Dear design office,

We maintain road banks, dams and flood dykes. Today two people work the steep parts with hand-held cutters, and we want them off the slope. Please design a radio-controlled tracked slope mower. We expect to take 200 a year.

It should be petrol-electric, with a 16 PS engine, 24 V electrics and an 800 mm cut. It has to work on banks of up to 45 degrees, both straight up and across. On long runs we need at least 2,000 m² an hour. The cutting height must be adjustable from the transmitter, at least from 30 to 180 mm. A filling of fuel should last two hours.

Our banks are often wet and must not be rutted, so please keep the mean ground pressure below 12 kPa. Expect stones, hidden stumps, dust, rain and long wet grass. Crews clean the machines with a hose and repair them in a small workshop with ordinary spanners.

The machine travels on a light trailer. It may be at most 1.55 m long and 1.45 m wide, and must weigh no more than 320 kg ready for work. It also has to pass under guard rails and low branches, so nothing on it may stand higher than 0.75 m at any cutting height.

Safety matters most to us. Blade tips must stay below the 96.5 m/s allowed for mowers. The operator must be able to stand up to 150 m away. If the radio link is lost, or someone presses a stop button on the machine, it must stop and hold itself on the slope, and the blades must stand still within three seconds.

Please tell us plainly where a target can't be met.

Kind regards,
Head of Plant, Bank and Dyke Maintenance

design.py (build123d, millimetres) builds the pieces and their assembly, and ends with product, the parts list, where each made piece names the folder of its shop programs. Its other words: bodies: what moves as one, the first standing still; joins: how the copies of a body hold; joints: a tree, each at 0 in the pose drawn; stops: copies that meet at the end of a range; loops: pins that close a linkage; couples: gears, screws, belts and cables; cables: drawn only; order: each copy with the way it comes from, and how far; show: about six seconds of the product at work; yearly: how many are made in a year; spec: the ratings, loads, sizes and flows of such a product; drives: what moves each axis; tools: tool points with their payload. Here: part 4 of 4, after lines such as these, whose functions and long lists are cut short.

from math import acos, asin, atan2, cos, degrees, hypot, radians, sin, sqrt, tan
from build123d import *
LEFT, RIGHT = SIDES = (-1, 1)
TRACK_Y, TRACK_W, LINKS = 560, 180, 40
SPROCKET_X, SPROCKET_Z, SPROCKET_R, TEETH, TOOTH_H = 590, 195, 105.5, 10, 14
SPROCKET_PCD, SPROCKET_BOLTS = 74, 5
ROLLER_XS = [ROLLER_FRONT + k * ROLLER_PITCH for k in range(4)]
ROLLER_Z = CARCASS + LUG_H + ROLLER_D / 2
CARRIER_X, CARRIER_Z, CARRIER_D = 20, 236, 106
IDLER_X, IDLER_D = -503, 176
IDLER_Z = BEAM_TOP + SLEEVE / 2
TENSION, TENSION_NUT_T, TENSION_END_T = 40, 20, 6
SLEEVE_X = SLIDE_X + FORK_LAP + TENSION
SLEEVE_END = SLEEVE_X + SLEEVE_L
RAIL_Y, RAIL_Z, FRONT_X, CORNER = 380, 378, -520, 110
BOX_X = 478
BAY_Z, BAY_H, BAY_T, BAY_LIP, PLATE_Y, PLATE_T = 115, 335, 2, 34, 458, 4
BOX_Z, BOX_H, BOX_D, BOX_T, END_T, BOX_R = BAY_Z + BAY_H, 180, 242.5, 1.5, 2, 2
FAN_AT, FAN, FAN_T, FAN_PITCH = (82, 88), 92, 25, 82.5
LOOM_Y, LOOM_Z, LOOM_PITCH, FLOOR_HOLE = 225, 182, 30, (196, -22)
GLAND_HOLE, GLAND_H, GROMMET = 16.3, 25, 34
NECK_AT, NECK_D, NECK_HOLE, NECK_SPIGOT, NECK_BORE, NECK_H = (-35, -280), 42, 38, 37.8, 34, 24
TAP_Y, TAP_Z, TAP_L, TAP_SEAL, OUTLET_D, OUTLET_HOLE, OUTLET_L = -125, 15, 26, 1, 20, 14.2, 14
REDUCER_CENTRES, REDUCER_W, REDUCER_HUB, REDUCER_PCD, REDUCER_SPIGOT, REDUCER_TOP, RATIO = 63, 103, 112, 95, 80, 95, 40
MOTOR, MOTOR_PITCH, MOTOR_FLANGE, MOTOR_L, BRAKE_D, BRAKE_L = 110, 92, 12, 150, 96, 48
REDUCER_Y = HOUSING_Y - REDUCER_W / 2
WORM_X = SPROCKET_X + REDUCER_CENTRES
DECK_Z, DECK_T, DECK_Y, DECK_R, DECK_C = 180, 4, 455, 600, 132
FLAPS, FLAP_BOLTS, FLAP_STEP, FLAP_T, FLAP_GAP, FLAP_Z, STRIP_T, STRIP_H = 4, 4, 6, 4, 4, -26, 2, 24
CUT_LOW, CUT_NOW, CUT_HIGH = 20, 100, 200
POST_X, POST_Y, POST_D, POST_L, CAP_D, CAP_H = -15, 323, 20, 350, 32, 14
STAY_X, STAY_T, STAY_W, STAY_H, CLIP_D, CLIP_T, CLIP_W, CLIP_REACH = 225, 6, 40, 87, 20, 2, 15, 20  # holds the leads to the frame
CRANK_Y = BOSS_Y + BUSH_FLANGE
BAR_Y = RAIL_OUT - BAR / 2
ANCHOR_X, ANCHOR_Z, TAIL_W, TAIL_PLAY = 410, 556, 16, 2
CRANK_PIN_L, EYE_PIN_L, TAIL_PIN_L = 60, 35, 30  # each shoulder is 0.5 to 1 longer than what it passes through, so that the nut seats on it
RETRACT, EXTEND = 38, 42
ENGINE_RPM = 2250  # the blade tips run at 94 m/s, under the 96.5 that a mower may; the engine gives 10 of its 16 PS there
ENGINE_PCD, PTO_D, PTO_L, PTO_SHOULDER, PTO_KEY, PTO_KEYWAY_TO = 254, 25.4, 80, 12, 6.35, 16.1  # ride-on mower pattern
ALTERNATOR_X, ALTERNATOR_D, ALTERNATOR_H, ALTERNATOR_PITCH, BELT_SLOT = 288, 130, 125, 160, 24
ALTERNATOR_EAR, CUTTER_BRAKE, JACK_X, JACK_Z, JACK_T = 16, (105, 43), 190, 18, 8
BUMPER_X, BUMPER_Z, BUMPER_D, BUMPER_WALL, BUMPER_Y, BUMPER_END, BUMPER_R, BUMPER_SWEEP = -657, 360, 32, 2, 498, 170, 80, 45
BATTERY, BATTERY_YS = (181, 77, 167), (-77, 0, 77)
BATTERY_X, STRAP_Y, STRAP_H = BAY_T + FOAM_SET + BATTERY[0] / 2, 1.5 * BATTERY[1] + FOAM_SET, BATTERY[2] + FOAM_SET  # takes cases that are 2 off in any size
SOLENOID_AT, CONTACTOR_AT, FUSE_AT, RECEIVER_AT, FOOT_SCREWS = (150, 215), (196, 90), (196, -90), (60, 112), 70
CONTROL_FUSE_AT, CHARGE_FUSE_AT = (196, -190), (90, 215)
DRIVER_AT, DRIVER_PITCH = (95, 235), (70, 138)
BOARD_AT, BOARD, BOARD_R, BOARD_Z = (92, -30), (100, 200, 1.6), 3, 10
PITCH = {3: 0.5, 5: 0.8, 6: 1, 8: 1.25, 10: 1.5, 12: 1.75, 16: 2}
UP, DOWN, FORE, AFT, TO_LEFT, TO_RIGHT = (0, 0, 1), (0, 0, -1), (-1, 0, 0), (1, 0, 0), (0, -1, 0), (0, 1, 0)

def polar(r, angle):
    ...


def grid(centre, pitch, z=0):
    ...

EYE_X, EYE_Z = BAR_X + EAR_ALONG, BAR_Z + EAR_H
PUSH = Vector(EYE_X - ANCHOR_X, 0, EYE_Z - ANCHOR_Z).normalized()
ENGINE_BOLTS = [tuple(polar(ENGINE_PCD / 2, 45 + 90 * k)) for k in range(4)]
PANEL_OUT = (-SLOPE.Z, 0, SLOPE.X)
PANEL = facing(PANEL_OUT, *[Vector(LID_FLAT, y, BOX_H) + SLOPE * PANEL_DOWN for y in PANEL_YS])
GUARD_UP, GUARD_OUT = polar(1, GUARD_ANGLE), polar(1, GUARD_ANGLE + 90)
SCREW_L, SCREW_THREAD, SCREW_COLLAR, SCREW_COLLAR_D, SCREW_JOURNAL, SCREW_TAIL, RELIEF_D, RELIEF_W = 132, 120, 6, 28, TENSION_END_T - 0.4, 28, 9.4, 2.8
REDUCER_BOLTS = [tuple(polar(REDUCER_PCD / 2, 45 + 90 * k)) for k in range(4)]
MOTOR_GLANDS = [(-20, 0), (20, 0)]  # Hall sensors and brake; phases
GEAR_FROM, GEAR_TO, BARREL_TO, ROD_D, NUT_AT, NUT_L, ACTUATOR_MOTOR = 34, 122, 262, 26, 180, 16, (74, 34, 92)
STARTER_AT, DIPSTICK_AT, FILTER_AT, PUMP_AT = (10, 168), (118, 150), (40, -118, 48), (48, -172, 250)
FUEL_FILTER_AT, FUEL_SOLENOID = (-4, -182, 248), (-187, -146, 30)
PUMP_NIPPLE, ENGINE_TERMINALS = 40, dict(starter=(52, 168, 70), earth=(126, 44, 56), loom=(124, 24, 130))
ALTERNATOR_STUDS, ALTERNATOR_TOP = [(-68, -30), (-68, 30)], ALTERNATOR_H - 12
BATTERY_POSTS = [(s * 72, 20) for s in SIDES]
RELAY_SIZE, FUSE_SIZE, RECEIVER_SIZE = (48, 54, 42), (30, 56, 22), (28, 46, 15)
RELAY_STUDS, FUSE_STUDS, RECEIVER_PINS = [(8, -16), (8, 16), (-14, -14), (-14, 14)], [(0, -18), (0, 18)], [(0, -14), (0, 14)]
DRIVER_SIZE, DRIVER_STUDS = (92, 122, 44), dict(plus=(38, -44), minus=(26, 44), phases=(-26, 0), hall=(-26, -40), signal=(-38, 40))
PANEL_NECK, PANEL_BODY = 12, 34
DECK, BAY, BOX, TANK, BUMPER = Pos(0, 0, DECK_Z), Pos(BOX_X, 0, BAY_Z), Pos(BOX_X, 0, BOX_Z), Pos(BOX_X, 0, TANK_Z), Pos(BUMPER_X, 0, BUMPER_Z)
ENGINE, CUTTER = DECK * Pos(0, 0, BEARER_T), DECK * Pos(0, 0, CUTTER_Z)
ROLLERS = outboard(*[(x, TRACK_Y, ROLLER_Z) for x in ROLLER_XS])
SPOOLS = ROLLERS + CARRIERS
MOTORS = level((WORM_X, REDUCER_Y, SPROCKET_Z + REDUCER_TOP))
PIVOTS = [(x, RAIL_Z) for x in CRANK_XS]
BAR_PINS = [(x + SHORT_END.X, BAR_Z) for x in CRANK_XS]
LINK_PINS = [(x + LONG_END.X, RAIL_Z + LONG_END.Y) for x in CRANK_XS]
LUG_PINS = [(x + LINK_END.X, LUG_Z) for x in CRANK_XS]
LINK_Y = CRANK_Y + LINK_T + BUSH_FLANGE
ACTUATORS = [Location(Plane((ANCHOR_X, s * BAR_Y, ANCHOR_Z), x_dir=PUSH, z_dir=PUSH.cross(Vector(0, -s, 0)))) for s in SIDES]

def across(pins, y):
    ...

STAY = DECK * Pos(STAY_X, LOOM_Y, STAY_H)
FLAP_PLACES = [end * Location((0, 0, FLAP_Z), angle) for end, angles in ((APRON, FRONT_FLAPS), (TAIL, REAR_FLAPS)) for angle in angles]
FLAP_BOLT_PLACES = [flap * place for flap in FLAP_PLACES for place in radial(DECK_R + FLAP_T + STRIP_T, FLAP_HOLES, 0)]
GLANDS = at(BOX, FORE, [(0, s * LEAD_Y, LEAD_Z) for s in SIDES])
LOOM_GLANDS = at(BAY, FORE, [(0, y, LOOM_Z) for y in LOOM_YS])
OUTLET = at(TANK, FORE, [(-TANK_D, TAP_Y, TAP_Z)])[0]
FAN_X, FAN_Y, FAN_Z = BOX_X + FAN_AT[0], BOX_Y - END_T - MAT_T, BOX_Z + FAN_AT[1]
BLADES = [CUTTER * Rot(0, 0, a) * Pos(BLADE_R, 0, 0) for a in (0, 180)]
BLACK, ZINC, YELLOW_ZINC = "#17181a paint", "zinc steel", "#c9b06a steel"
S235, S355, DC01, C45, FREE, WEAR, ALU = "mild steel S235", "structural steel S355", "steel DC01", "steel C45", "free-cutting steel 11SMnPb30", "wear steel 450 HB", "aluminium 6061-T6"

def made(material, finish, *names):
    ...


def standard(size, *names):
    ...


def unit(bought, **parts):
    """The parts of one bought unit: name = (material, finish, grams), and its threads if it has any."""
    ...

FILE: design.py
def threads(male, d, pitch, way, depth, points):
    return [{"male": male, "d": d, "pitch": pitch, "from": list(p), "to": list(Vector(p) + Vector(way) * depth)} for p in points]


def shoulder_screws(length, grams, *names):
    return {name: {"bought": f"shoulder screw ISO 7379 12 x {length}, M10", "material": "steel", "finish": ZINC, "grams": grams,
                   "threads": threads(True, 10, 1.5, DOWN, 16, [(0, 0, -length)])} for name in names}


PANEL_THREAD = threads(True, 22, 1, DOWN, PANEL_NECK, [(0, 0, 0)])
PIECES = {
    **made(S235, BLACK, "Bay tray", "Drive plate", "Cross member", "Side rail", "Corner rail", "Front rail", "Rail sleeve", "Leg", "Leg knee", "Leg foot", "Leg cap", "Pivot boss", "Anchor plate", "Track beam", "Carrier stand",
           "Axle saddle", "Tension sleeve", "Tension end", "Battery stop", "Bumper tube", "Guard plate", "Bumper bracket", "Bumper pad", "Idler hub", "Idler disc", "Fork cheek", "Tension slide", "Tension nut",
           "Deck plate", "Side skirt", "Rear skirt", "Front skirt", "Long rib", "Cross rib", "Engine bearer", "Jack lug", "Deck lug", "Loom stay", "Clamp strip", "Rear strip", "Post foot", "Post socket",
           "Crank", "Link", "Coupling bar", "Bar ear", "Filler neck", "Tank outlet"),
    **made(DC01, BLACK, "Alternator hood", "Belt guard", "Battery strap", "Tank shell", "Tank back", "Tank end"), **made(DC01, "blackened steel", "Tank baffle"), **made(S235, "blackened steel", "Sump pipe"),
    **made("aluminium 5052-H32", BLACK, "Box tray", "Box end", "Box lid", "Rear cover", "Vent hood", "Sprocket guard"),  # light, since they stand behind the last roller
    **made(S235, YELLOW_ZINC, "Roller hub"), **made(DC01, YELLOW_ZINC, "Roller rim"), **made(DC01, BLACK, "Carrier rim"),
    **made(FREE, ZINC, "Axle spacer", "Float spacer", "Post cap"), **made(WEAR, ZINC, "End washer"),
    **made(C45, ZINC, "Roller axle", "Idler axle", "Tension screw", "Drive shaft", "Sprocket hub", "Engine pulley", "Blade hub", "Blade bush", "Skid washer"),
    **made(WEAR, BLACK, "Sprocket", "Blade"), **made(S355, BLACK, "Blade carrier", "Link stud"), **made("hardened shaft steel", "chrome", "Guide post"),
    **made(ALU, "#202124 aluminium", "Axle housing", "Guide block"), **made("rubber NR", "#262626 rubber", "Flap"), **made("FR4", "green", "Control board"),
    **standard("ISO4017 M6x12", "Sprocket guard bolt", "Strap bolt", "Box bolt", "Tank bolt", "Guard bolt", "Hood bolt"), **standard("ISO4017 M6x20", "Flap bolt", "Clip bolt"),
    **standard("ISO4017 M8x60", "Jack screw"), **standard("ISO4017 M8x22", "Sprocket bolt"), **standard("ISO4017 M8x25", "Motor bolt", "Reducer bolt", "Foot bolt"),
    **standard("ISO4017 M8x50", "Bumper bolt"), **standard("ISO4017 M8x80", "Guide bolt"), **standard("ISO4017 M10x20", "Cutter bolt"), **standard("ISO4017 M10x25", "Shaft bolt"),
    **standard("ISO4017 M10x35", "Engine bolt"), **standard("ISO4017 M12x25", "Roller bolt", "Carrier bolt", "Idler bolt", "Post bolt"), **standard("ROD M12x50", "Cap bolt"),
    **standard("ISO7040 M6", "Flap nut", "Clip nut"), **standard("ISO7040 M8", "Foot nut", "Guide nut", "Alternator nut"), **standard("ISO7040 M10", "Link nut", "Crank nut", "Eye nut", "Tail nut"),
    **standard("ISO4035 M10", "Bar nut"), **standard("ISO4035 M12", "Thin tension nut"), **standard("ISO4032 M8", "Jack nut"), **standard("ISO4032 M12", "Jam nut"), **standard("DIN1587 M12", "Cap nut"),
    **standard("ISO7089 M8", "Alternator washer", "Foot washer", "Guide washer"), **standard("ISO7089 M10", "Link washer"), **standard("ISO7089 M12", "Carrier washer", "Tension washer", "Post washer"),
    **standard("CLINCH M6", "Sprocket guard nut", "Bay nut", "Tank nut", "Guard nut", "Hood nut"), **standard("CLINCH M5", "Cover nut"), **standard("CLINCH M4", "Unit nut"), **standard("STANDOFF M3x10", "Standoff"),
    **standard("ISO4017 M5x10", "Cover screw"), **standard("ISO7045 M4x8", "Unit screw"), **standard("ISO7045 M3x6", "Board screw"), **standard("TAPPING 4.8x22", "Fan screw"),
    **unit("sealed ball bearing 6204-2RS", Wheel_bearing_inner=("steel", "steel", 32), Wheel_bearing_outer=("steel", "steel", 74)),
    **unit("sealed ball bearing 6205-2RS", Drive_bearing_inner=("steel", "steel", 42), Drive_bearing_outer=("steel", "steel", 86)),
    **unit("spring lock washer DIN 127 B 10", Lock_washer=("spring steel", ZINC, 3)), **unit("shim washer DIN 988 12 x 18 x 1.5", Eye_shim=("steel", "steel", 1)),
    **unit("shim washer DIN 988 12 x 18 x 1.5", Tail_shim=("steel", "steel", 1)),
    **unit("shim washer 13 x 28 x 1, or as thick as the gap asks", Axle_shim=("steel", ZINC, 4)),
    **shoulder_screws(CRANK_PIN_L, 76, "Crank pin"), **shoulder_screws(TAIL_PIN_L, 45, "Tail pin"), **shoulder_screws(30, 50, "Bar pin"), **shoulder_screws(EYE_PIN_L, 54, "Eye pin"),
    **{name: {"bought": "flanged sintered bronze bush 12 x 16 x 8", "material": "sintered bronze", "finish": "bronze", "grams": 8} for name in ("Crank bush", "Link bush", "Bar bush")},
    **unit("self-aligning pillow block for a 20 shaft, dry-running polymer ball, for sliding", Guide_housing=("zinc", BLACK, 190), Guide_bush=("acetal (POM)", "black plastic", 12)),
    **unit("parallel key DIN 6885 A 8 x 7 x 63", Reducer_key=("steel", "steel", 27)), **unit("parallel key DIN 6885 A 8 x 7 x 36", Sprocket_key=("steel", "steel", 15)),
    **unit("parallel key 6.35 x 6.35 x 60", Engine_key=("steel", "steel", 19)),
    **unit("countersunk socket screw ASME B18.3 7/16-20 UNF x 1 1/4, alloy steel", Centre_bolt=("steel", ZINC, 27, threads(True, 11.1, 1.27, DOWN, 26, [(0, 0, -6)]))),
    **unit("countersunk socket screw ISO 10642 M12 x 35, class 10.9", Blade_bolt=("steel", ZINC, 40, threads(True, 12, 1.75, DOWN, 27.5, [(0, 0, -7.5)]))),
    **unit("serrated flange nut DIN 6923 M12, class 10", Blade_nut=("steel", ZINC, 21, threads(False, 12, 1.75, UP, 12, [(0, 0, 0)]))),
    **unit("cup square bolt ISO 8678 M8 x 35, class 8.8", Alternator_bolt=("steel", ZINC, 19, threads(True, 8, 1.25, DOWN, 32, [(0, 0, -3)]))),
    **unit("ribbed tube plug for 32 x 2 tube", Tube_plug=("TPE", "black rubber", 6)),
    **unit("rubber track 180 x 72 x 40, steel-corded", Track=("rubber", "#55585c rubber", 15500)),
    **unit("cogged V-belt XPZ 875", Belt=("rubber", "black rubber", 65)),
    **unit("worm gear reducer size 63, 40:1, 25 hollow output, 19 input", Worm_wheel=("bronze", "bronze", 2000), Worm=("steel", "steel", 450),
           Reducer_case=("aluminium", BLACK, 3750, threads(False, 8, 1.25, DOWN, 14, grid((REDUCER_CENTRES, 0), (MOTOR_PITCH, MOTOR_PITCH), REDUCER_TOP))
                         + [t for s in SIDES for t in threads(False, 8, 1.25, (0, -s, 0), 14, [(x, s * REDUCER_W / 2, z) for x, z, _ in REDUCER_BOLTS])])),
    **unit("brushless motor frame 110, 24 V 1000 W 3000 rpm, Hall sensors, 24 V spring brake", Motor_case=("aluminium", BLACK, 3700), Motor_rotor=("steel", "steel", 1700)),
    **unit("linear actuator 24 V 4 A, 3000 N, 80 stroke, 5 mm/s, self-locking, with limit switches", Actuator_gearbox=("aluminium", "#4a4d55 plastic", 600), Actuator_motor=("steel", ZINC, 650),
           Actuator_tube=("aluminium", "aluminium", 380), Actuator_wiper=("PA6", "black plastic", 20), Actuator_rod=("stainless steel", "chrome", 450)),
    **unit(f"petrol motor, four-stroke single 452 cc 16 PS, vertical shaft 25.4, governor set and sealed at {ENGINE_RPM} rpm, automatic choke, 12 V electric start, fuel solenoid and charging coil",
           Engine_block=("aluminium", "#3b3c3e aluminium", 14500, threads(False, 10, 1.5, UP, 24, ENGINE_BOLTS)),
           Crankshaft=("steel", "#8b8d90 steel", 9500, threads(False, 11.1, 1.27, UP, 30, [(0, 0, -PTO_L)])),
           Engine_shroud=("PP", "#45484d plastic", 850), Fan_ring=("PP", "#d22c3c plastic", 90), Fan_screen=("PP", "#2a2b2e plastic", 70), Air_cleaner=("PP", "#3a3d44 plastic", 600),
           Valve_cover=("aluminium", "aluminium", 250), Carburettor=("aluminium", "aluminium", 600), Silencer=("steel", BLACK, 1700), Silencer_guard=("steel", BLACK, 450),
           Starter_motor=("steel", BLACK, 1800), Oil_filter=("steel", BLACK, 220), Dipstick=("PA6", "#e2b714 plastic", 70), Fuel_pump=("steel", ZINC, 350), Fuel_filter=("PA6", "#dfe8f0 plastic", 25)),
    **unit("alternator 28 V 70 A with regulator, SPZ 63 pulley and 24 V spring brake 8 N m", Alternator_rotor=("steel", "steel", 2200), Alternator_case=("aluminium", "aluminium", 4000)),
    **unit("sealed lead-acid battery 12 V 20 Ah", Battery=("ABS", "#303236 plastic", 5800)),
    **unit("starter solenoid 150 A, 24 V coil", Starter_solenoid=("steel", YELLOW_ZINC, 200)), **unit("DC contactor 200 A, 24 V coil", Contactor=("PA6", "black plastic", 380)),
    **unit("fuse holder with 150 A strip fuse", Main_fuse=("PA6", "black plastic", 70)), **unit("fuse holder with 20 A blade fuse", Control_fuse=("PA6", "black plastic", 50)),
    **unit("fuse holder with 10 A blade fuse", Charge_fuse=("PA6", "black plastic", 50)), **unit("radio receiver 2.4 GHz, 5 V, serial output, fail-safe", Receiver=("ABS", "black plastic", 18)),
    **unit("brushless motor driver 24 V 50 A, 100 A peak, with brake output", Motor_driver=("aluminium", "aluminium", 650)),
    **unit("fan 92 x 25, 24 V 5 W, IP55", Fan=("PBT", "black plastic", 120)), **unit("fan filter 92, washable mat in a frame, IP54", Fan_filter=("ABS", "black plastic", 20)),
    **unit("emergency stop button 22 mm, latching, 1 NC, 24 V 5 A", Stop_button=("PA6", "#d0201c plastic", 55, PANEL_THREAD)),
    **unit("key switch 22 mm, 24 V 20 A", Key_switch=("zinc", "black plastic", 60, PANEL_THREAD)), **unit("panel antenna 2.4 GHz", Antenna=("ABS", "black plastic", 35, PANEL_THREAD)),
    **unit("panel nut M22 x 1", Panel_nut=("brass", ZINC, 6, threads(False, 22, 1, UP, 4, [(0, 0, 0)]))),
    "Gland": {"bought": "GLAND M16", "finish": "black plastic"}, **unit("gland lock nut M16 x 1.5", Gland_nut=("PA6", "black plastic", 2, threads(False, 16, 1.5, UP, 5, [(0, 0, 0)]))),
    **unit("rubber-lined cable clip DIN 3016, 20 x 15", Cable_clip=("steel", ZINC, 14)), **unit("self-adhesive foam strip 50 x 10", Battery_pad=("foam", "black rubber", 8)),
    **unit("self-adhesive EPDM foam tape 10 x 4", Lid_seal=("foam", "black rubber", 2)), **unit("grommet for a 34 hole in 1.5 mm sheet", Floor_grommet=("rubber", "black rubber", 3)),
    **unit("fuel cap M42 x 2 with NBR gasket, roll-over vent valve and vacuum relief", Fuel_cap=("aluminium", "#4f86b8 aluminium", 110, threads(False, NECK_D, 2, DOWN, 10, [(0, 0, 0)]))),
    **unit("weld-in ball check valve 7 bore, all stainless, no spring", Sump_valve=("stainless steel 304", "steel", 22)),
    **unit("fuel tap M10 with strainer", Fuel_tap=("brass", ZINC, 35, threads(True, 10, 1.5, DOWN, 12, [(0, 0, 0)]))), **unit("copper sealing washer 10 x 16 x 1", Tap_seal=("copper", "copper", 1)),
    **unit("twin-stick radio transmitter 2.4 GHz", Transmitter=("ABS", "#e8ebee plastic", 480), Transmitter_stick=("ABS", "black plastic", 20), Transmitter_display=("glass", "#55585a plastic", 20)),
}
PIECES["Tension nut"]["threads"] = threads(False, 16, 2, UP, TENSION_NUT_T, [(0, 0, 0)])
PIECES["Tension screw"]["threads"] = threads(True, 16, 2, UP, SCREW_THREAD, [(0, 0, -SCREW_L)])


def n(name, *numbers):
    """Names of copies: n("Leg", 1, 3), or n("Leg", range(1, 5))."""
    return [f"{name}-{k}" for number in numbers for k in (number if isinstance(number, range) else [number])]


def first(name, count):
    return n(name, range(1, count + 1))


def share(name, each, k):
    """The k-th set (from 0) of so many copies each."""
    return n(name, range(k * each + 1, (k + 1) * each + 1))


def one(*names):
    return [f"{name}-1" for name in names]


def put(way, travel, *copies):
    return {"put": [c for some in copies for c in ([some] if isinstance(some, str) else some)], "from": list(way), "travel": travel}


def put_along(path, *copies):
    return {"put": put(UP, 0, *copies)["put"], "path": [list(move) for move in path]}


def group(name, start, *steps):
    return {"group": name, "steps": [{"put": start if isinstance(start, list) else [start]}, *steps]}


def way_of(place, sign=1):
    return tuple(round(sign * v, 4) for v in place.z_axis.direction)


def joint(name, kind, on, point, axis, **more):
    return {"name": name, "type": kind, "on": on, "moves": name, "at": list(point), "axis": list(axis), **more}


ENGINE_PARTS = one("Engine block", "Engine shroud", "Fan ring", "Fan screen", "Air cleaner", "Valve cover", "Carburettor", "Silencer", "Silencer guard", "Starter motor", "Oil filter", "Dipstick", "Fuel pump", "Fuel filter")
SHAFT_FASTENERS, STUD_PARTS = ["End washer", "Lock washer", "Shaft bolt"], ["Link stud", "Link washer", "Link nut"]
ACTUATOR_PARTS = ["Actuator gearbox", "Actuator motor", "Actuator tube", "Actuator wiper"]
BODIES = {
    "frame": one("Bay tray"),
    "deck": ENGINE_PARTS + one("Deck plate", "Rear skirt", "Front skirt", "Clamp strip", "Alternator case", "Alternator hood", "Belt", "Belt guard", "Loom stay", "Clip bolt", "Clip nut", "Jack lug", "Jack screw")
    + [c for name in ("Side skirt", "Long rib", "Engine bearer", "Rear strip", "Cable clip", "Post foot", "Post socket", "Guide post", "Post washer", "Post bolt", "Post cap", "Cap bolt", "Cap nut",
                      "Alternator bolt", "Alternator washer", "Alternator nut", "Jack nut") for c in first(name, 2)]
    + [c for name in ("Cross rib", "Deck lug", "Foot bolt", "Foot washer", "Foot nut", "Engine bolt", "Hood bolt", "Hood nut", "Guard bolt", "Guard nut") for c in first(name, 4)]
    + first("Flap", len(FLAP_PLACES)) + [c for name in ("Flap bolt", "Flap nut") for c in first(name, len(FLAP_BOLT_PLACES))] + [c for name in STUD_PARTS for c in n(name, 3, 4, 7, 8)],
    "cutter": one("Crankshaft", "Engine key", "Engine pulley", "Blade hub", "Blade carrier", "Skid washer", "Centre bolt") + first("Cutter bolt", 4)
    + first("Blade bush", 2) + first("Blade bolt", 2) + first("Blade nut", 2),
    "blade 1": n("Blade", 1), "blade 2": n("Blade", 2), "alternator": one("Alternator rotor"),
}
JOINTS = [
    joint("deck", "slide", "frame", (POST_X, -POST_Y, RAIL_Z), UP, range=[CUT_LOW - CUT_NOW, CUT_HIGH - CUT_NOW]),
    joint("cutter", "hinge", "deck", (0, 0, DECK_Z), DOWN),
    joint("alternator", "hinge", "deck", (ALTERNATOR_X, 0, DECK_Z), DOWN),
    *[joint(f"blade {k + 1}", "hinge", "cutter", place.position, UP, holds_by="load") for k, place in enumerate(BLADES)],
]
COUPLES = [{"follows": "alternator", "drive": "cutter", "between": one("Alternator rotor", "Engine pulley"), "belt": "Belt-1"}]
# The alternator's brake gives 16 N m at the crankshaft; with the engine's drag it stops the cutter in 2.5 s
DRIVES = [{"joint": "cutter", "by": one("Engine block", "Crankshaft"), "rated": 31, "peak": 31, "speed": ENGINE_RPM * 6, "brake": True}]
LOOPS, STOPS = [], []

# Welds are MIG fillets, stitched along the deck's ribs, and TIG on tank and box. Each tank is leak-tested at 0.3 bar under water, then phosphated inside and out.
# Bolts and shoulder screws in tapped holes and clinch nuts go in with threadlocker, which is not listed as a join
JOINS = [[a, b, "weld"] for a, b in [
    ("Cross member-1", "Bay tray-1"), ("Battery stop-1", "Bay tray-1"), ("Guard plate-1", "Bumper tube-1"), ("Rear skirt-1", "Deck plate-1"), ("Front skirt-1", "Deck plate-1"), ("Loom stay-1", "Deck plate-1"),
    ("Jack lug-1", "Deck plate-1"), ("Tank back-1", "Tank shell-1"), ("Filler neck-1", "Tank shell-1"), ("Tank outlet-1", "Tank shell-1"),
    ("Sump pipe-1", "Tank outlet-1"), *[(c, "Rear cover-1") for c in first("Vent hood", 3)]]]
JOINS += [[c, "Front rail-1", "weld"] for c in n("Rail sleeve", range(5, 9))]
JOINS += [["Transmitter-1", "Box lid-1", "rests"], ["Floor grommet-1", "Box tray-1", "snap"], *[[c, "Battery strap-1", "glue"] for c in first("Battery pad", 3)], ["Battery pad-4", "Bay tray-1", "glue"]]
JOINS += [[c, "Bay tray-1", "press"] for c in first("Bay nut", 5) + first("Cover nut", 4) + n("Tank nut", 3, 4) + n("Unit nut", range(17, 21))]
JOINS += [[c, "Box tray-1", "press"] for c in n("Cover nut", range(5, 15)) + n("Tank nut", 1, 2) + first("Unit nut", 16) + first("Standoff", 6)]
JOINS += [[c, "Deck plate-1", "press"] for c in first("Guard nut", 4) + first("Hood nut", 4)]

FRAME_STEPS, WHEEL_STEPS, DRIVE_STEPS, DECK_STEPS, LIFT_STEPS, BUMPER_STEPS, BOX_STEPS = ([] for _ in range(7))


def spool(name, k, hub, rims, axle, out):
    """Body, joins and bench assembly of a wheel on its own axle; k counts the wheels from 0."""
    into = tuple(-v for v in out)
    inners, outers, spacers = share("Wheel bearing inner", 2, k), share("Wheel bearing outer", 2, k), [f"Float spacer-{k + 1}", f"Axle spacer-{k + 1}"]
    BODIES[name] = [hub, *rims, *outers]
    JOINS.extend([[rim, hub, "weld"] for rim in rims] + [[c, hub, "press"] for c in outers])
    WHEEL_STEPS.append(group(name, hub, *[put(way, 80, rim) for way, rim in zip((out, into), rims)], put(out, 150, axle),
                             *[put(way, 30, inner, outer) for way, inner, outer in zip((out, into), inners, outers)], *[put(way, 15, spacer) for way, spacer in zip((out, into), spacers)]))
    return [axle, *inners, *spacers]


for i, (s, side) in enumerate(zip(SIDES, ("left", "right"))):
    k, OUT, IN, y = i + 1, (0, s, 0), (0, -s, 0), s * TRACK_Y

    def own(*names):
        return [f"{name}-{k}" for name in names]

    rail, beam, (front_leg, rear_leg), bosses, anchors = f"Side rail-{k}", f"Track beam-{k}", share("Leg", 2, i), share("Pivot boss", 2, i), share("Anchor plate", 2, i)
    cheeks, sleeves, feet, cross_ribs = share("Fork cheek", 2, i), share("Rail sleeve", 2, i), share("Leg foot", 2, i), share("Cross rib", 2, i)
    JOINS += [[a, b, "weld"] for a, b in [
        (f"Drive plate-{k}", "Bay tray-1"), (rail, "Bay tray-1"), (rail, "Cross member-1"), own("Corner rail", "Side rail"), (f"Corner rail-{k}", "Front rail-1"),
        (front_leg, rail), (rear_leg, rail), (rear_leg, "Cross member-1"), (rear_leg, "Bay tray-1"), own("Leg knee", "Side rail"), (front_leg, f"Leg knee-{k}"), (f"Leg cap-{k}", rear_leg),
        *zip((front_leg, rear_leg), feet), *[(c, beam) for c in feet], *[(c, rail) for c in bosses + sleeves + anchors],
        *[(c, "Deck plate-1") for c in own("Long rib", "Engine bearer") + cross_ribs], *[(c, to) for c in cross_ribs for to in own("Long rib", "Side skirt")],
        *[(f"Long rib-{k}", to) for to in one("Front skirt", "Rear skirt")], *[(f"Tank baffle-{k}", to) for to in one("Tank shell", "Tank back")], own("Sump valve", "Tank baffle"),
        own("Carrier stand", "Track beam"), own("Axle saddle", "Track beam"), own("Tension sleeve", "Track beam"), own("Tension end", "Tension sleeve"), *[(c, f"Tension slide-{k}") for c in cheeks + own("Tension nut")],
        (f"Bumper bracket-{k}", "Bumper tube-1"), (f"Bumper bracket-{k}", "Guard plate-1"), own("Bumper pad", "Bumper bracket"), (f"Side skirt-{k}", "Deck plate-1"), own("Post socket", "Post foot"),
        *[(c, "Deck plate-1") for c in share("Deck lug", 2, i)], *[(c, f"Coupling bar-{k}") for c in share("Bar ear", 2, i)], (f"Box end-{k}", "Box tray-1"), (f"Tank end-{k}", "Tank shell-1"), (f"Tank end-{k}", "Tank back-1")]]
    JOINS += [[c, beam, "press"] for c in share("Sprocket guard nut", 2, i)]
    JOINS += [[f"Tube plug-{k}", "Bumper tube-1", "press"], [f"Lid seal-{k}", "Box lid-1", "glue"], [*own("Drive bearing outer", "Axle housing"), "press"]]
    FRAME_STEPS += [put(OUT, 30, own("Drive plate")), put(UP, 60, rail), put(OUT, 60, bosses, sleeves), *[put(UP, 30, c) for c in anchors], put(UP, 60, own("Corner rail")),
                    put(DOWN, 30, own("Leg knee")), put(OUT, 100, front_leg, rear_leg), put(IN, 30, own("Leg cap")),
                    group(f"{side} beam", beam, put(UP, 30, own("Carrier stand"), feet), put(UP, 30, own("Tension sleeve")), put(AFT, 20, own("Tension end"))), put(OUT, 200, f"@{side} beam"),
                    put(UP, 30, own("Axle saddle"))]

    # track drive
    drive, motor = f"{side} track", f"{side} motor"
    BODIES[drive] = own("Sprocket", "Sprocket hub", "Drive shaft", "Worm wheel", "Reducer key", "Sprocket key", "Drive bearing inner") + share("Sprocket bolt", SPROCKET_BOLTS, i) + [c for name in SHAFT_FASTENERS for c in n(name, k, k + 2)]
    BODIES[motor] = own("Motor rotor", "Worm")
    JOINTS += [joint(drive, "hinge", "frame", (SPROCKET_X, y, SPROCKET_Z), TO_LEFT), joint(motor, "hinge", "frame", (WORM_X, s * REDUCER_Y, SPROCKET_Z), UP)]
    COUPLES.append({"follows": motor, "drive": drive, "ratio": RATIO, "between": own("Worm", "Worm wheel"), "unit": True})
    # 3.2 N m x 40 x 0.72: it climbs 30 degrees at the rated torque, and 45 degrees, at 125 N m, in short spells
    # Nose uphill with a full tank, it stands to 47 degrees at a cut of 100, and to 44 with the deck right up
    DRIVES.append({"joint": drive, "by": own("Motor case", "Motor rotor"), "rated": 92, "peak": 184, "speed": 3000 * 6 / RATIO, "brake": True})
    DRIVE_STEPS += [put(IN, 100, own("Axle housing")), put_along([(0, -20 * s, 0), (0, 0, 40), (300, 0, 0)], own("Reducer case", "Worm wheel", "Worm")), put(OUT, 40, share("Reducer bolt", 4, i)),
                    put(UP, 250, own("Motor case", "Motor rotor")), put(UP, 230, share("Motor bolt", 4, i)),
                    group(f"{side} shaft", own("Drive shaft"), put(AFT, 20, own("Reducer key"))), put(OUT, 300, f"@{side} shaft"),
                    put(OUT, 80, own("Drive bearing inner", "Drive bearing outer")), put(AFT, 20, own("Sprocket key")),
                    group(f"{side} sprocket", own("Sprocket hub"), put(OUT, 40, own("Sprocket")), put(OUT, 30, share("Sprocket bolt", SPROCKET_BOLTS, i))), put(OUT, 120, f"@{side} sprocket"),
                    *[put(way, 40, n(name, end)) for way, end in ((OUT, k), (IN, k + 2)) for name in SHAFT_FASTENERS]]

    # wheels that the track turns
    wheels = []
    for j, x in enumerate(ROLLER_XS):
        name, w = f"{side} roller {j + 1}", i * len(ROLLER_XS) + j
        spool(name, w, f"Roller hub-{w + 1}", share("Roller rim", 2, w), f"Roller axle-{w + 1}", OUT)
        WHEEL_STEPS += [put(DOWN, 140, f"@{name}"), put(DOWN, 60, share("Axle shim", 2, w)), *[put(way, 35, c) for way, c in zip((OUT, IN), share("Roller bolt", 2, w))]]
        wheels.append((name, "frame", (x, y, ROLLER_Z), share("Roller rim", 2, w)[0]))
    w = len(ROLLERS) + i
    spool(f"{side} carrier", w, f"Roller hub-{w + 1}", share("Carrier rim", 2, i), f"Roller axle-{w + 1}", OUT)
    WHEEL_STEPS += [put(OUT, 160, f"@{side} carrier"), put(IN, 35, n("Carrier bolt", k + 2)), put(OUT, 10, own("Carrier washer")), put(OUT, 35, n("Carrier bolt", k))]
    wheels.append((f"{side} carrier", "frame", (CARRIER_X, y, CARRIER_Z), share("Carrier rim", 2, i)[0]))
    slide, screw = f"{side} tensioner", f"{side} tension screw"
    shims = share("Axle shim", 2, len(ROLLERS) + i)
    BODIES[slide] = cheeks + shims + own("Tension slide", "Tension nut") + share("Idler bolt", 2, i) + spool(f"{side} idler", len(SPOOLS) + i, *own("Idler hub"), own("Idler disc"), *own("Idler axle"), OUT)
    BODIES[screw] = own("Tension screw", "Tension washer", "Thin tension nut", "Jam nut")
    wheels.append((f"{side} idler", slide, (IDLER_X, y, IDLER_Z), f"Idler disc-{k}"))
    WHEEL_STEPS += [group(slide, own("Tension slide"), put(AFT, 20, own("Tension nut")), put(FORE, 40, cheeks), put(AFT, 140, own("Tension screw")), put(FORE, 130, f"@{side} idler"),
                          put(FORE, 60, shims), *[put(way, 35, c) for way, c in zip((OUT, IN), share("Idler bolt", 2, i))]),
                    put(FORE, 320, f"@{slide}"), put(AFT, 30, own("Tension washer")), put(AFT, 30, own("Thin tension nut")), put(AFT, 30, own("Jam nut"))]
    JOINTS += [joint(screw, "hinge", "frame", (SLEEVE_END, y, IDLER_Z), FORE, range=[0, 360 * TENSION / PITCH[16]], holds_by=own("Tension washer", "Tension end")),
               joint(slide, "slide", "frame", (SLEEVE_X, y, IDLER_Z), AFT)]
    COUPLES.append({"follows": slide, "drive": screw, "ratio": PITCH[16] / 360, "between": own("Tension nut", "Tension screw")})
    STOPS.append({"joint": screw, "at": 360 * TENSION / PITCH[16], "between": [cheeks[0], f"Tension sleeve-{k}"]})
    for name, on, point, tyre in wheels:
        JOINTS.append(joint(name, "hinge", on, point, TO_LEFT))
        COUPLES.append({"follows": name, "drive": drive, "between": [tyre, f"Sprocket-{k}"], "belt": f"Track-{k}"})

    # lift
    bar, case, rod = f"{side} bar", f"{side} actuator", f"{side} lift"
    cranks, links = [f"{side} {end} crank" for end in ("front", "rear")], [f"{side} {end} link" for end in ("front", "rear")]
    for j in range(2):
        c, top, low = 2 * i + j + 1, 4 * i + j + 1, 4 * i + j + 3
        BODIES[cranks[j]] = [f"{name}-{c}" for name in ("Crank", "Crank bush", "Bar pin", "Bar nut")] + [f"{name}-{top}" for name in STUD_PARTS]
        BODIES[links[j]] = n("Link", c) + n("Link bush", top, low)
        JOINS += [[f"Link stud-{top}", f"Crank-{c}", "weld"], [f"Link stud-{low}", f"Deck lug-{c}", "weld"]]
        JOINS += [[f"Crank bush-{c}", f"Crank-{c}", "press"], *[[b, f"Link-{c}", "press"] for b in n("Link bush", top, low)], *[[b, f"Coupling bar-{k}", "press"] for b in n("Bar bush", c, c + 4)]]
        JOINTS += [joint(cranks[j], "hinge", "frame", across(PIVOTS, s * CRANK_Y)[j], TO_LEFT), joint(links[j], "hinge", cranks[j], across(LINK_PINS, s * LINK_Y)[j], TO_LEFT)]
        LOOPS.append({"between": [links[j], "deck"], "at": list(across(LUG_PINS, s * LINK_Y)[j]), "axis": list(TO_LEFT)})
        LIFT_STEPS += [group(cranks[j], f"Crank-{c}", put(OUT, 20, n("Link stud", top)), put(IN, 15, n("Crank bush", c))), put(OUT, 45, f"@{cranks[j]}"), put(OUT, 90, n("Crank pin", c)), put(IN, 25, n("Crank nut", c)),
                       group(links[j], f"Link-{c}", put(IN, 15, n("Link bush", top, low))), put(OUT, 35, f"@{links[j]}"),
                       put(OUT, 20, n("Link washer", top, low)), put(OUT, 20, n("Link nut", top, low))]
    BODIES[bar] = own("Coupling bar", "Eye pin", "Eye shim", "Eye nut") + share("Bar ear", 2, i) + share("Bar bush", 2, i) + share("Bar bush", 2, i + 2)
    BODIES[case], BODIES[rod] = own(*ACTUATOR_PARTS), own("Actuator rod")
    JOINTS += [joint(bar, "hinge", cranks[0], across(BAR_PINS, s * BAR_Y)[0], TO_LEFT), joint(case, "hinge", "frame", (ANCHOR_X, s * BAR_Y, ANCHOR_Z), TO_LEFT),
               joint(rod, "slide", case, (ANCHOR_X, s * BAR_Y, ANCHOR_Z), PUSH, range=[-RETRACT, EXTEND])]
    LOOPS += [{"between": [bar, cranks[1]], "at": list(across(BAR_PINS, s * BAR_Y)[1]), "axis": list(TO_LEFT)}, {"between": [rod, bar], "at": [EYE_X, s * BAR_Y, EYE_Z], "axis": list(TO_LEFT)}]
    STOPS += [{"joint": rod, "at": end, "between": own("Actuator rod", "Actuator tube")} for end in (-RETRACT, EXTEND)]
    DRIVES.append({"joint": rod, "by": own("Actuator tube", "Actuator rod"), "rated": 3000, "peak": 3000, "speed": 5, "brake": True})
    LIFT_STEPS += [group(bar, own("Coupling bar"), *[put(way, 15, c) for way, c in zip((IN, OUT), share("Bar ear", 2, i))], put(OUT, 15, share("Bar bush", 2, i)), put(IN, 15, share("Bar bush", 2, i + 2))),
                   put(UP, 150, f"@{bar}"), put(IN, 50, share("Bar pin", 2, i)), put(OUT, 15, share("Bar nut", 2, i)), put(UP, 100, own(*ACTUATOR_PARTS, "Actuator rod")),
                   put(OUT, 10, own("Eye shim"), n("Tail shim", 2 * k - 1)), put(OUT, 60, own("Eye pin", "Tail pin")), put(IN, 25, n("Tail shim", 2 * k)), put(IN, 20, own("Eye nut", "Tail nut"))]
    DECK_STEPS += [put(OUT, 90, share("Guide bolt", 2, i)), put(IN, 50, own("Guide block")), put(IN, 50, own("Guide housing", "Guide bush")), *[put(IN, 25, share(name, 2, i)) for name in ("Guide washer", "Guide nut")],
                   put(UP, 400, own("Guide post")), put(DOWN, 10, own("Post washer")), put(DOWN, 35, own("Post bolt")), *[put(DOWN, 20, n(name, k, k + 2)) for name in ("Foot washer", "Foot nut")],
                   put(UP, 35, own("Cap bolt")), put(UP, 35, own("Post cap")), put(UP, 20, own("Cap nut"))]
    BUMPER_STEPS += [put(AFT, 40, own("Bumper bracket")), put(AFT, 20, own("Bumper pad"))]
    BOX_STEPS += [put(OUT, 20, own("Box end"))]

ORDER = [
    {"put": one("Bay tray")}, put(UP, 30, one("Battery stop")), put(FORE, 30, one("Cross member")), *FRAME_STEPS, put(UP, 60, one("Front rail")), put(AFT, 50, n("Rail sleeve", range(5, 9))),
    put(DOWN, 15, first("Bay nut", 5), n("Unit nut", range(17, 21))), put(FORE, 15, first("Cover nut", 4)), put(AFT, 15, n("Tank nut", 3, 4)),
    *[put((0, -s, 0), 15, share("Sprocket guard nut", 2, k)) for k, s in enumerate(SIDES)],
    put(FORE, 15, n("Gland", range(3, 9))), put(AFT, 15, n("Gland nut", range(3, 9))),
    *DRIVE_STEPS, *WHEEL_STEPS,
    group("cutter", "Blade hub-1", put(DOWN, 40, one("Blade carrier")), put(DOWN, 30, first("Cutter bolt", 4)), put(DOWN, 20, first("Blade", 2)), put(DOWN, 20, first("Blade bush", 2)),
          put(DOWN, 45, first("Blade bolt", 2)), put(UP, 25, first("Blade nut", 2))),
    group("deck", "Deck plate-1", put(DOWN, 30, first("Side skirt", 2)), put(DOWN, 100, one("Rear skirt", "Front skirt")), put(DOWN, 100, first("Long rib", 2)), put(DOWN, 100, first("Cross rib", 4)),
          put(UP, 20, first("Engine bearer", 2), first("Deck lug", 4), one("Jack lug", "Loom stay")),
          put(TO_LEFT, 20, n("Link stud", 3, 4)), put(TO_RIGHT, 20, n("Link stud", 7, 8)), put(UP, 15, first("Guard nut", 4)), put(DOWN, 15, first("Hood nut", 4)),
          put(TO_LEFT, 15, n("Cable clip", 1)), put(TO_RIGHT, 15, n("Cable clip", 2)), put(TO_LEFT, 30, one("Clip bolt")), put(TO_RIGHT, 15, one("Clip nut")),
          put(FORE, 30, first("Flap", FLAPS)), put(FORE, 30, one("Clamp strip")), put(AFT, 30, n("Flap", FLAPS + 1, FLAPS + 2)), put(AFT, 30, first("Rear strip", 2)),
          *[step for j, place in enumerate(FLAP_BOLT_PLACES) for step in (put(way_of(place), 30, n("Flap bolt", j + 1)), put(way_of(place, -1), 20, n("Flap nut", j + 1)))],
          *[step for k in (1, 2) for step in (group(f"foot {k}", f"Post foot-{k}", put(UP, 20, n("Post socket", k))), put(UP, 20, f"@foot {k}"))],
          put(UP, 35, first("Foot bolt", 4)),
          group("jack", "Jack screw-1", put(AFT, 60, n("Jack nut", 2))), put(FORE, 60, "@jack"), put(AFT, 35, n("Jack nut", 1)),
          put(UP, 60, one("Alternator case", "Alternator rotor")), put(DOWN, 45, first("Alternator bolt", 2)), put(UP, 25, first("Alternator washer", 2)), put(UP, 25, first("Alternator nut", 2)),
          put(UP, 100, ENGINE_PARTS, one("Crankshaft")), put(DOWN, 45, first("Engine bolt", 4)),
          put(AFT, 10, one("Engine key")), put(DOWN, 90, one("Engine pulley")),
          {"put": one("Belt"), "in_place": "wound"},  # an endless belt, slipped over the pulleys with the alternator slid forward
          put(UP, 180, one("Alternator hood")), put(UP, 25, first("Hood bolt", 4)),  # the belt is tensioned from above: hood off, both nuts slack, 1 N m on the jack screw
          put(DOWN, 90, one("Belt guard")), put(DOWN, 20, first("Guard bolt", 4)),
          put(DOWN, 60, "@cutter"), put(DOWN, 15, one("Skid washer")), put(DOWN, 45, one("Centre bolt"))),
    put(DOWN, 480, "@deck"), *DECK_STEPS, *LIFT_STEPS,
    {"put": first("Track", 2), "in_place": "wound"},  # endless tracks, levered on from the side with the idlers drawn back
    *[step for k, s in enumerate(SIDES) for step in (put((0, s, 0), 60, n("Sprocket guard", k + 1)), put((0, s, 0), 25, share("Sprocket guard bolt", 2, k)))],
    put(AFT, 20, n("Battery pad", 4)), *[put_along([(0, 0, 45), (260, 0, 0)], c) for c in first("Battery", 3)],
    group("strap", "Battery strap-1", put(DOWN, 20, one("Battery pad")), put(TO_RIGHT, 20, n("Battery pad", 2)), put(TO_LEFT, 20, n("Battery pad", 3))), put(UP, 200, "@strap"), put(UP, 20, first("Strap bolt", 2)),
    put(UP, 60, one("Starter solenoid", "Charge fuse")), put(UP, 20, n("Unit screw", range(17, 21))),
    group("box", "Box tray-1", *BOX_STEPS, put(FORE, 15, n("Cover nut", range(5, 13))), put(AFT, 15, n("Cover nut", 13, 14), n("Tank nut", 1, 2)), put(DOWN, 20, first("Standoff", 6), first("Unit nut", 16)),
          put(FORE, 15, first("Gland", 2)), put(AFT, 15, first("Gland nut", 2)), put(UP, 15, one("Floor grommet")), put(UP, 150, first("Fan filter", 2)), put(UP, 150, first("Fan", 2)),
          put(TO_LEFT, 30, share("Fan screw", 4, 0)), put(TO_RIGHT, 30, share("Fan screw", 4, 1)),
          put(UP, 80, first("Motor driver", 2), one("Contactor", "Main fuse", "Control fuse", "Receiver", "Control board")), put(UP, 20, first("Unit screw", 16), first("Board screw", 6))),
    put(UP, 200, "@box"), put(UP, 20, first("Box bolt", 3)),
    group("tank", "Tank shell-1", put(UP, 20, one("Filler neck")), put(FORE, 20, one("Tank outlet")), put(AFT, 80, one("Sump pipe")),
          *[step for k, way in ((1, TO_RIGHT), (2, TO_LEFT)) for step in (group(f"baffle {k}", f"Tank baffle-{k}", put(way, 20, n("Sump valve", k))), put(AFT, 70, f"@baffle {k}"))],
          put(AFT, 70, first("Tank end", 2)), put(AFT, 20, one("Tank back")), put(FORE, 10, one("Tap seal")), put(FORE, 20, one("Fuel tap"))),
    put(UP, 300, "@tank"), put(FORE, 20, first("Tank bolt", 4)),
    group("lid", "Box lid-1", put(DOWN, 40, first("Lid seal", 2)), put(PANEL_OUT, 50, one("Stop button", "Key switch", "Antenna")), put(way_of(PANEL[0], -1), 40, first("Panel nut", 3))),
    put(UP, 160, "@lid"), group("rear cover", "Rear cover-1", put(AFT, 30, first("Vent hood", 3))), put(AFT, 20, "@rear cover"), put(AFT, 20, first("Cover screw", 12)), put(FORE, 20, n("Cover screw", 13, 14)), put(UP, 25, one("Fuel cap")),

    group("bumper", "Bumper tube-1", *BUMPER_STEPS, put((GUARD_OUT.X, 0, GUARD_OUT.Y), 40, one("Guard plate")),
          *[put(polar(1, s * (90 - BUMPER_SWEEP)), 25, c) for s, c in zip(SIDES, first("Tube plug", 2))]),
    put(FORE, 150, "@bumper"), put(AFT, 60, first("Bumper bolt", 4)),
    put(UP, 20, one("Transmitter", "Transmitter display"), first("Transmitter stick", 2)),
]


# The control board's upright, keyed sockets: the middle of each, from the middle of the board
PLUGS = dict(supply=(41, -33), stop=(41, 12), coil=(42, 26), starter=(41, 40), engine=(41, 74), left_lift=(16, -92), right_lift=(-1, -92),
             left_fan=(-20, -93), right_fan=(-20, 93), left_driver=(-34, -93), right_driver=(-34, 93), receiver=(-44, 66))
POWER_SOCKET_H, BEND = 12, 3.7  # BEND: the radius, in cable diameters
LANES = (41, 45, 52, 63, 74, 110)  # how far before its clip each lead from the deck turns aft
RED, BLUE, SHEATH = "red rubber", "#20409a rubber", "black rubber"


def run(d, corners, body="frame"):
    """Points and directions along these corners, each corner rounded."""
    points = [Vector(c) for c in corners]
    ways = [(b - a).normalized() for a, b in zip(points, points[1:])]
    marks = [(points[0], ways[0])]
    for corner, a, b in zip(points[1:], ways, ways[1:]):
        back = BEND * d * tan(radians(a.get_angle(b)) / 2)
        marks += [(corner - a * back, a), (corner + b * back, b)]
    return [[body, [round(v, 2) for v in p], [round(v, 4) for v in way]] for p, way in marks + [(points[-1], ways[-1])]]


def cable(d, finish, corners, moving=(), body="deck"):
    """It starts along the moving corners, if it has any, and hangs free from there to the frame."""
    return {"d": d, "finish": finish, "through": (run(d, moving, body) if moving else []) + run(d, corners)}


def at_height(point, z):
    return Vector(point.X, point.Y, z)


def arch(a, b, z):
    return [a, at_height(a, z), at_height(b, z), b]


def terminal(origin, centre, offset, z):
    return origin.position + Vector(*centre, z) + Vector(offset)


def driver_stud(s, name):
    return terminal(BOX, (DRIVER_AT[0], s * DRIVER_AT[1]), DRIVER_STUDS[name], BOX_T + DRIVER_SIZE[2] + 6)


def plug(name):
    return terminal(BOX, BOARD_AT, PLUGS[name], BOARD_Z + BOARD[2] + (POWER_SOCKET_H if name in ("supply", "left_lift", "right_lift") else 0))


def through_floor(angle, r=9.3):
    return terminal(BOX, FLOOR_HOLE, polar(r, angle), 0)


def rising(start, point, low=45):
    """From below up to a point in the box's floor, arriving upright."""
    return [start, point - Vector(0, 0, low)]


def deck_lead(d, finish, k, on_deck, in_bay):
    """Through one of the two clips, over an arch that is 50 longer than the deck's travel needs, and in at the bay's k-th gland."""
    off = Vector(0, 0, 5.3).rotate(Axis.X, 120 - 120 * (k % 3))
    clip, gland = STAY.position + Vector(0, SIDES[k // 3] * (STAY_T / 2 + CLIP_T + CLIP_D / 2), CLIP_REACH) + off, LOOM_GLANDS[k].position
    rise = [clip + Vector(x, 0, 0) for x in (-LANES[k], 40 - off.Z)] + [clip + Vector(62 - off.Z, (gland.Y - clip.Y) / 3, 62)]
    return cable(d, finish, [gland + Vector(-104, 0, 50), gland + Vector(-68, 0, 0), *in_bay], [*on_deck, *rise])


def behind_gland(k, depth):
    return LOOM_GLANDS[k].position + Vector(depth, 0, 0)


MINUS, PLUS = ([terminal(BAY, (BATTERY_X, y), post, BAY_T + BATTERY[2] + 6) for y in BATTERY_YS] for post in BATTERY_POSTS)
FUSE_IN, FUSE_OUT, CONTROL_OUT, CONTROL_IN = (terminal(BOX, place, stud, BOX_T + FUSE_SIZE[2] + 10) for place in (FUSE_AT, CONTROL_FUSE_AT) for stud in FUSE_STUDS)
CHARGE_OUT, CHARGE_IN = (terminal(BAY, CHARGE_FUSE_AT, stud, BAY_T + FUSE_SIZE[2] + 10) for stud in FUSE_STUDS)
MAIN_IN, MAIN_OUT, *MAIN_COIL = (terminal(BOX, CONTACTOR_AT, stud, BOX_T + RELAY_SIZE[2] + 10) for stud in RELAY_STUDS)
START_IN, START_OUT, *START_COIL = (terminal(BAY, SOLENOID_AT, stud, BAY_T + RELAY_SIZE[2] + 10) for stud in RELAY_STUDS)
RECEIVER_OUT, RECEIVER_IN = (terminal(BOX, RECEIVER_AT, pin, BOX_T + RECEIVER_SIZE[2] + 4) for pin in RECEIVER_PINS)
STOP_TAIL, KEY_TAIL, ANTENNA_TAIL = ((BOX * p * Pos(0, 0, -deep)).position for p, deep in zip(PANEL, (PANEL_BODY, PANEL_BODY, PANEL_NECK)))
INWARD, LUG, SPACING = -Vector(PANEL_OUT), Vector(0, 0, 4), Vector(0, 2.5, 0)
STARTER, EARTH, LOOM = (ENGINE.position + Vector(p) for p in ENGINE_TERMINALS.values())
CHARGE_MINUS, CHARGE_PLUS = (terminal(DECK, (ALTERNATOR_X, 0), stud, ALTERNATOR_H) for stud in ALTERNATOR_STUDS)
PUMP_INLET, SOLENOID = ENGINE.position + Vector(PUMP_AT) + Vector(PUMP_NIPPLE, -8, 0), ENGINE.position + Vector(FUEL_SOLENOID)
BRAKE = terminal(DECK, (ALTERNATOR_X, 0), (-CUTTER_BRAKE[0] / 2, 0), ALTERNATOR_TOP + CUTTER_BRAKE[1] - 10)
TAP_OUTLET = (OUTLET * Pos(0, 0, OUTLET_L + TAP_SEAL + TAP_L)).position

# 24 V: batteries 1 and 2 in series, charged by the 70 A alternator; 150 A fuse, then the contactor to both drivers (25 mm2, 50 A rated and 100 A peak each).
# 24 V, keyed: 20 A fuse, then the key switch (2.5 mm2) to the board's 15 A fuse; feeds the fans (0.4 A) and, through the stop button, every relay's coil and the contactor's.
# Actuators: 2 x 4 A, reversed by two 30 A relays behind a third that drops with the contactor.
# Engine loom, five cores: ignition and its earth; 24 V, 1 A, to release the cutter's brake; 12 V, 0.3 A, from a converter on the board to open the fuel solenoid; their return.
# 12 V: battery 3, charged by the engine's coil through a 10 A fuse; the solenoid, whose 24 V coil the board drives, switches the starter (150 A).
# 5 V: converter on the board, 0.5 A, for controller and receiver.
# Each track motor: three phases (6 mm2) and a cable for Hall sensors and brake to its driver; speed, direction, brake and earth from the board.
# The stop button or loss of radio drops the contactor, which sets the track brakes and stops the lift; it earths the ignition, shuts the fuel solenoid and sets the cutter's brake.
# The leads of key switch, stop button and antenna lie in loops, so that the lid can be lifted and laid back.
CABLES = [
    cable(9, RED, [PLUS[0] + LUG, (612, -37, 300), (543, 0, 300), MINUS[1] + LUG]),
    cable(9, RED, [PLUS[1], *rising(at_height(PLUS[1], 335), through_floor(270)), *arch(through_floor(270), FUSE_IN, 520)[1:]]),
    cable(9, SHEATH, [MINUS[0], *rising(at_height(MINUS[0], 335), through_floor(198), 60), *arch(through_floor(198), driver_stud(LEFT, "minus"), 540)[1:]]),
    cable(9, RED, [FUSE_OUT + LUG, (704, -42, 492), (704, 30, 508), MAIN_IN + LUG]),
    cable(9, RED, arch(MAIN_OUT, driver_stud(RIGHT, "plus"), 540)),
    cable(9, RED, arch(driver_stud(RIGHT, "plus"), driver_stud(LEFT, "plus"), 562)),
    cable(9, SHEATH, arch(driver_stud(LEFT, "minus"), driver_stud(RIGHT, "minus"), 580)),
    deck_lead(9, RED, 0, [CHARGE_PLUS, (184, 30, 305), (184, 110, 284)], [behind_gland(0, 50), *rising((665, 125, 360), through_floor(45)), *arch(through_floor(45), MAIN_IN, 538)[1:]]),
    deck_lead(7, SHEATH, 1, [LOOM, LOOM + Vector(30, 0, 0), (180, 140, 305)], [behind_gland(1, 36), *rising((590, 130, 385), through_floor(135)), *arch(through_floor(135), plug("engine"), 512)[1:]]),
    deck_lead(9, SHEATH, 2, [EARTH, EARTH + Vector(47, 0, 0), (173, 130, 270)], [behind_gland(2, 97), (575, 110, 303), MINUS[2] + LUG]),
    deck_lead(9, SHEATH, 3, [CHARGE_MINUS, (162, -30, 305), (162, 40, 284)], [behind_gland(3, 122), (600, 110, 302), (530, -10, 314), MINUS[0] + LUG]),
    deck_lead(5, RED, 4, [LOOM + Vector(0, 0, 6), LOOM + Vector(20, 0, 6), (144, 120, 316)], [behind_gland(4, 70), at_height(CHARGE_IN, 200), CHARGE_IN]),
    deck_lead(9, RED, 5, [STARTER, STARTER + Vector(34, 0, 0)], [behind_gland(5, 100), at_height(START_OUT, 250), START_OUT]),
    {"d": 4, "finish": SHEATH, "through": run(4, [LOOM + Vector(0, -6, 0), LOOM + Vector(18, -12, 0), (128, -70, 284), (60, -134, 284), (-100, -146, 284), SOLENOID + Vector(60, 0, 0), SOLENOID], "deck")},
    {"d": 4, "finish": SHEATH, "through": run(4, [LOOM + Vector(0, -4, 5), LOOM + Vector(24, -14, 5), BRAKE + Vector(-50, 0, 0), BRAKE], "deck")},
    cable(9, RED, arch(PLUS[2], START_IN, 326)),
    cable(4, RED, [CHARGE_OUT, at_height(CHARGE_OUT, 176), (612, 180, 176), START_IN + LUG / 2]),
    cable(4, SHEATH, [START_COIL[1], at_height(START_COIL[1], 190), (670, 265, 190), (712, 220, 340), *rising((712, 0, 370), through_floor(0, 0), 40), at_height(through_floor(0, 0), 494), (674, 20, 494),
                      at_height(plug("starter") - SPACING, 494), plug("starter") - SPACING]),
    cable(4, BLUE, [START_COIL[0], at_height(START_COIL[0], 200), (622, 160, 200), (704, 160, 200), (704, 160, 380), *rising((712, -26, 392), through_floor(342), 36), at_height(through_floor(342), 470),
                    (700, 0, 470), (680, 38, 478), at_height(plug("starter") + SPACING, 478), plug("starter") + SPACING]),
    cable(4, RED, [FUSE_OUT + LUG / 2, (648, -95, 486), (648, -150, 486), CONTROL_IN + LUG / 2]),
    cable(4, RED, [*[KEY_TAIL - SPACING + INWARD * k for k in (0, 20)], (644, -320, 505), (690, -320, 490), CONTROL_OUT + LUG / 2]),
    cable(4, RED, [*[KEY_TAIL + SPACING + INWARD * k for k in (0, 38)], (630, -310, 511), (630, -310, 475), (630, -130, 475), at_height(plug("supply") + SPACING, 500), plug("supply") + SPACING]),
    cable(4, SHEATH, arch(driver_stud(LEFT, "minus"), plug("supply") - SPACING, 519)),
    cable(6, SHEATH, [STOP_TAIL, STOP_TAIL + INWARD * 24, (560, 22, 520), (505, 22, 520), (505, -28, 520), at_height(plug("stop"), 510), plug("stop")]),
    *[cable(3, finish, arch(plug("coil") + SPACING * s / 2, stud, z)) for s, finish, stud, z in zip(SIDES, (RED, SHEATH), MAIN_COIL, (518, 524))],
    cable(4, SHEATH, arch(plug("receiver"), RECEIVER_OUT, 490)),
    cable(3, SHEATH, [ANTENNA_TAIL, ANTENNA_TAIL + INWARD * 42, (644, 315, 522), (644, 315, 490), (644, 150, 490), (590, 126, 490), at_height(RECEIVER_IN, 490), RECEIVER_IN]),
    # The fuel hose hangs in a loop; it is pushed over both nipples and held by spring clips, which aren't drawn
    cable(10, SHEATH, [TAP_OUTLET + Vector(-75, -65, -40), TAP_OUTLET + Vector(-28, 0, 0), TAP_OUTLET], [PUMP_INLET, PUMP_INLET + Vector(28, 0, 0), PUMP_INLET + Vector(70, -70, -55)]),
]
for s, side, motor, actuator, gland_at, lift_z in zip(SIDES, ("left", "right"), MOTORS, ACTUATORS, GLANDS, (596, 604)):
    sensors, phases = (motor.position + Vector(x, y, MOTOR_L + BRAKE_L + 12) for x, y in MOTOR_GLANDS)
    fan_lead = Vector(FAN_X - 42, s * (FAN_Y - FAN_T), FAN_Z - 28)
    outlet = (actuator * Pos(GEAR_FROM + 24, -27, 0)).position
    CABLES += [
        cable(12, SHEATH, arch(driver_stud(s, "phases"), phases, 548)),
        cable(6, SHEATH, arch(driver_stud(s, "hall"), sensors, 526)),
        cable(5, SHEATH, arch(plug(f"{side}_driver"), driver_stud(s, "signal"), 524)),
        cable(3, SHEATH, [fan_lead, (fan_lead.X, plug(f"{side}_fan").Y + s * 25, fan_lead.Z), at_height(plug(f"{side}_fan"), fan_lead.Z), plug(f"{side}_fan")]),
        cable(6, SHEATH, [gland_at.position - Vector(GLAND_H, 0, 0), gland_at.position + Vector(32, 0, 0), (BOX_X + 32, s * 200, lift_z), at_height(plug(f"{side}_lift"), lift_z), plug(f"{side}_lift")],
              [outlet, outlet + Vector(0, s * 23, 0), outlet + Vector(24, s * 28, 0)], f"{side} actuator"),
    ]

product = {
    "name": "Remote-controlled tracked slope mower",
    "yearly": 200,
    "pieces": PIECES,
    "bodies": BODIES,
    "joins": JOINS,
    "joints": JOINTS,
    "stops": STOPS,
    "loops": LOOPS,
    "couples": COUPLES,
    "drives": DRIVES,
    "tools": [{"on": "Blade carrier-1", "at": [0, 0, CUT_NOW], "payload_kg": 0}],
    "cables": CABLES,
    "order": ORDER,
    "show": [{"move": {"left lift": 1 - RETRACT, "cutter": 720}, "seconds": 1.5}, {"move": {"left track": 360, "right track": 360, "cutter": 2880}, "seconds": 2.5, "steady": True},
             {"move": {"left lift": EXTEND - 1, "left track": 180, "right track": 540, "cutter": 3600}, "seconds": 2}],
    "spec": {"size": [1422, 1300, None], "grams": 250000, "volts": 24,
             "loads": [{"joint": drive["joint"], "newton_metres": drive["peak"]} for drive in DRIVES if "lift" not in drive["joint"]]},
}
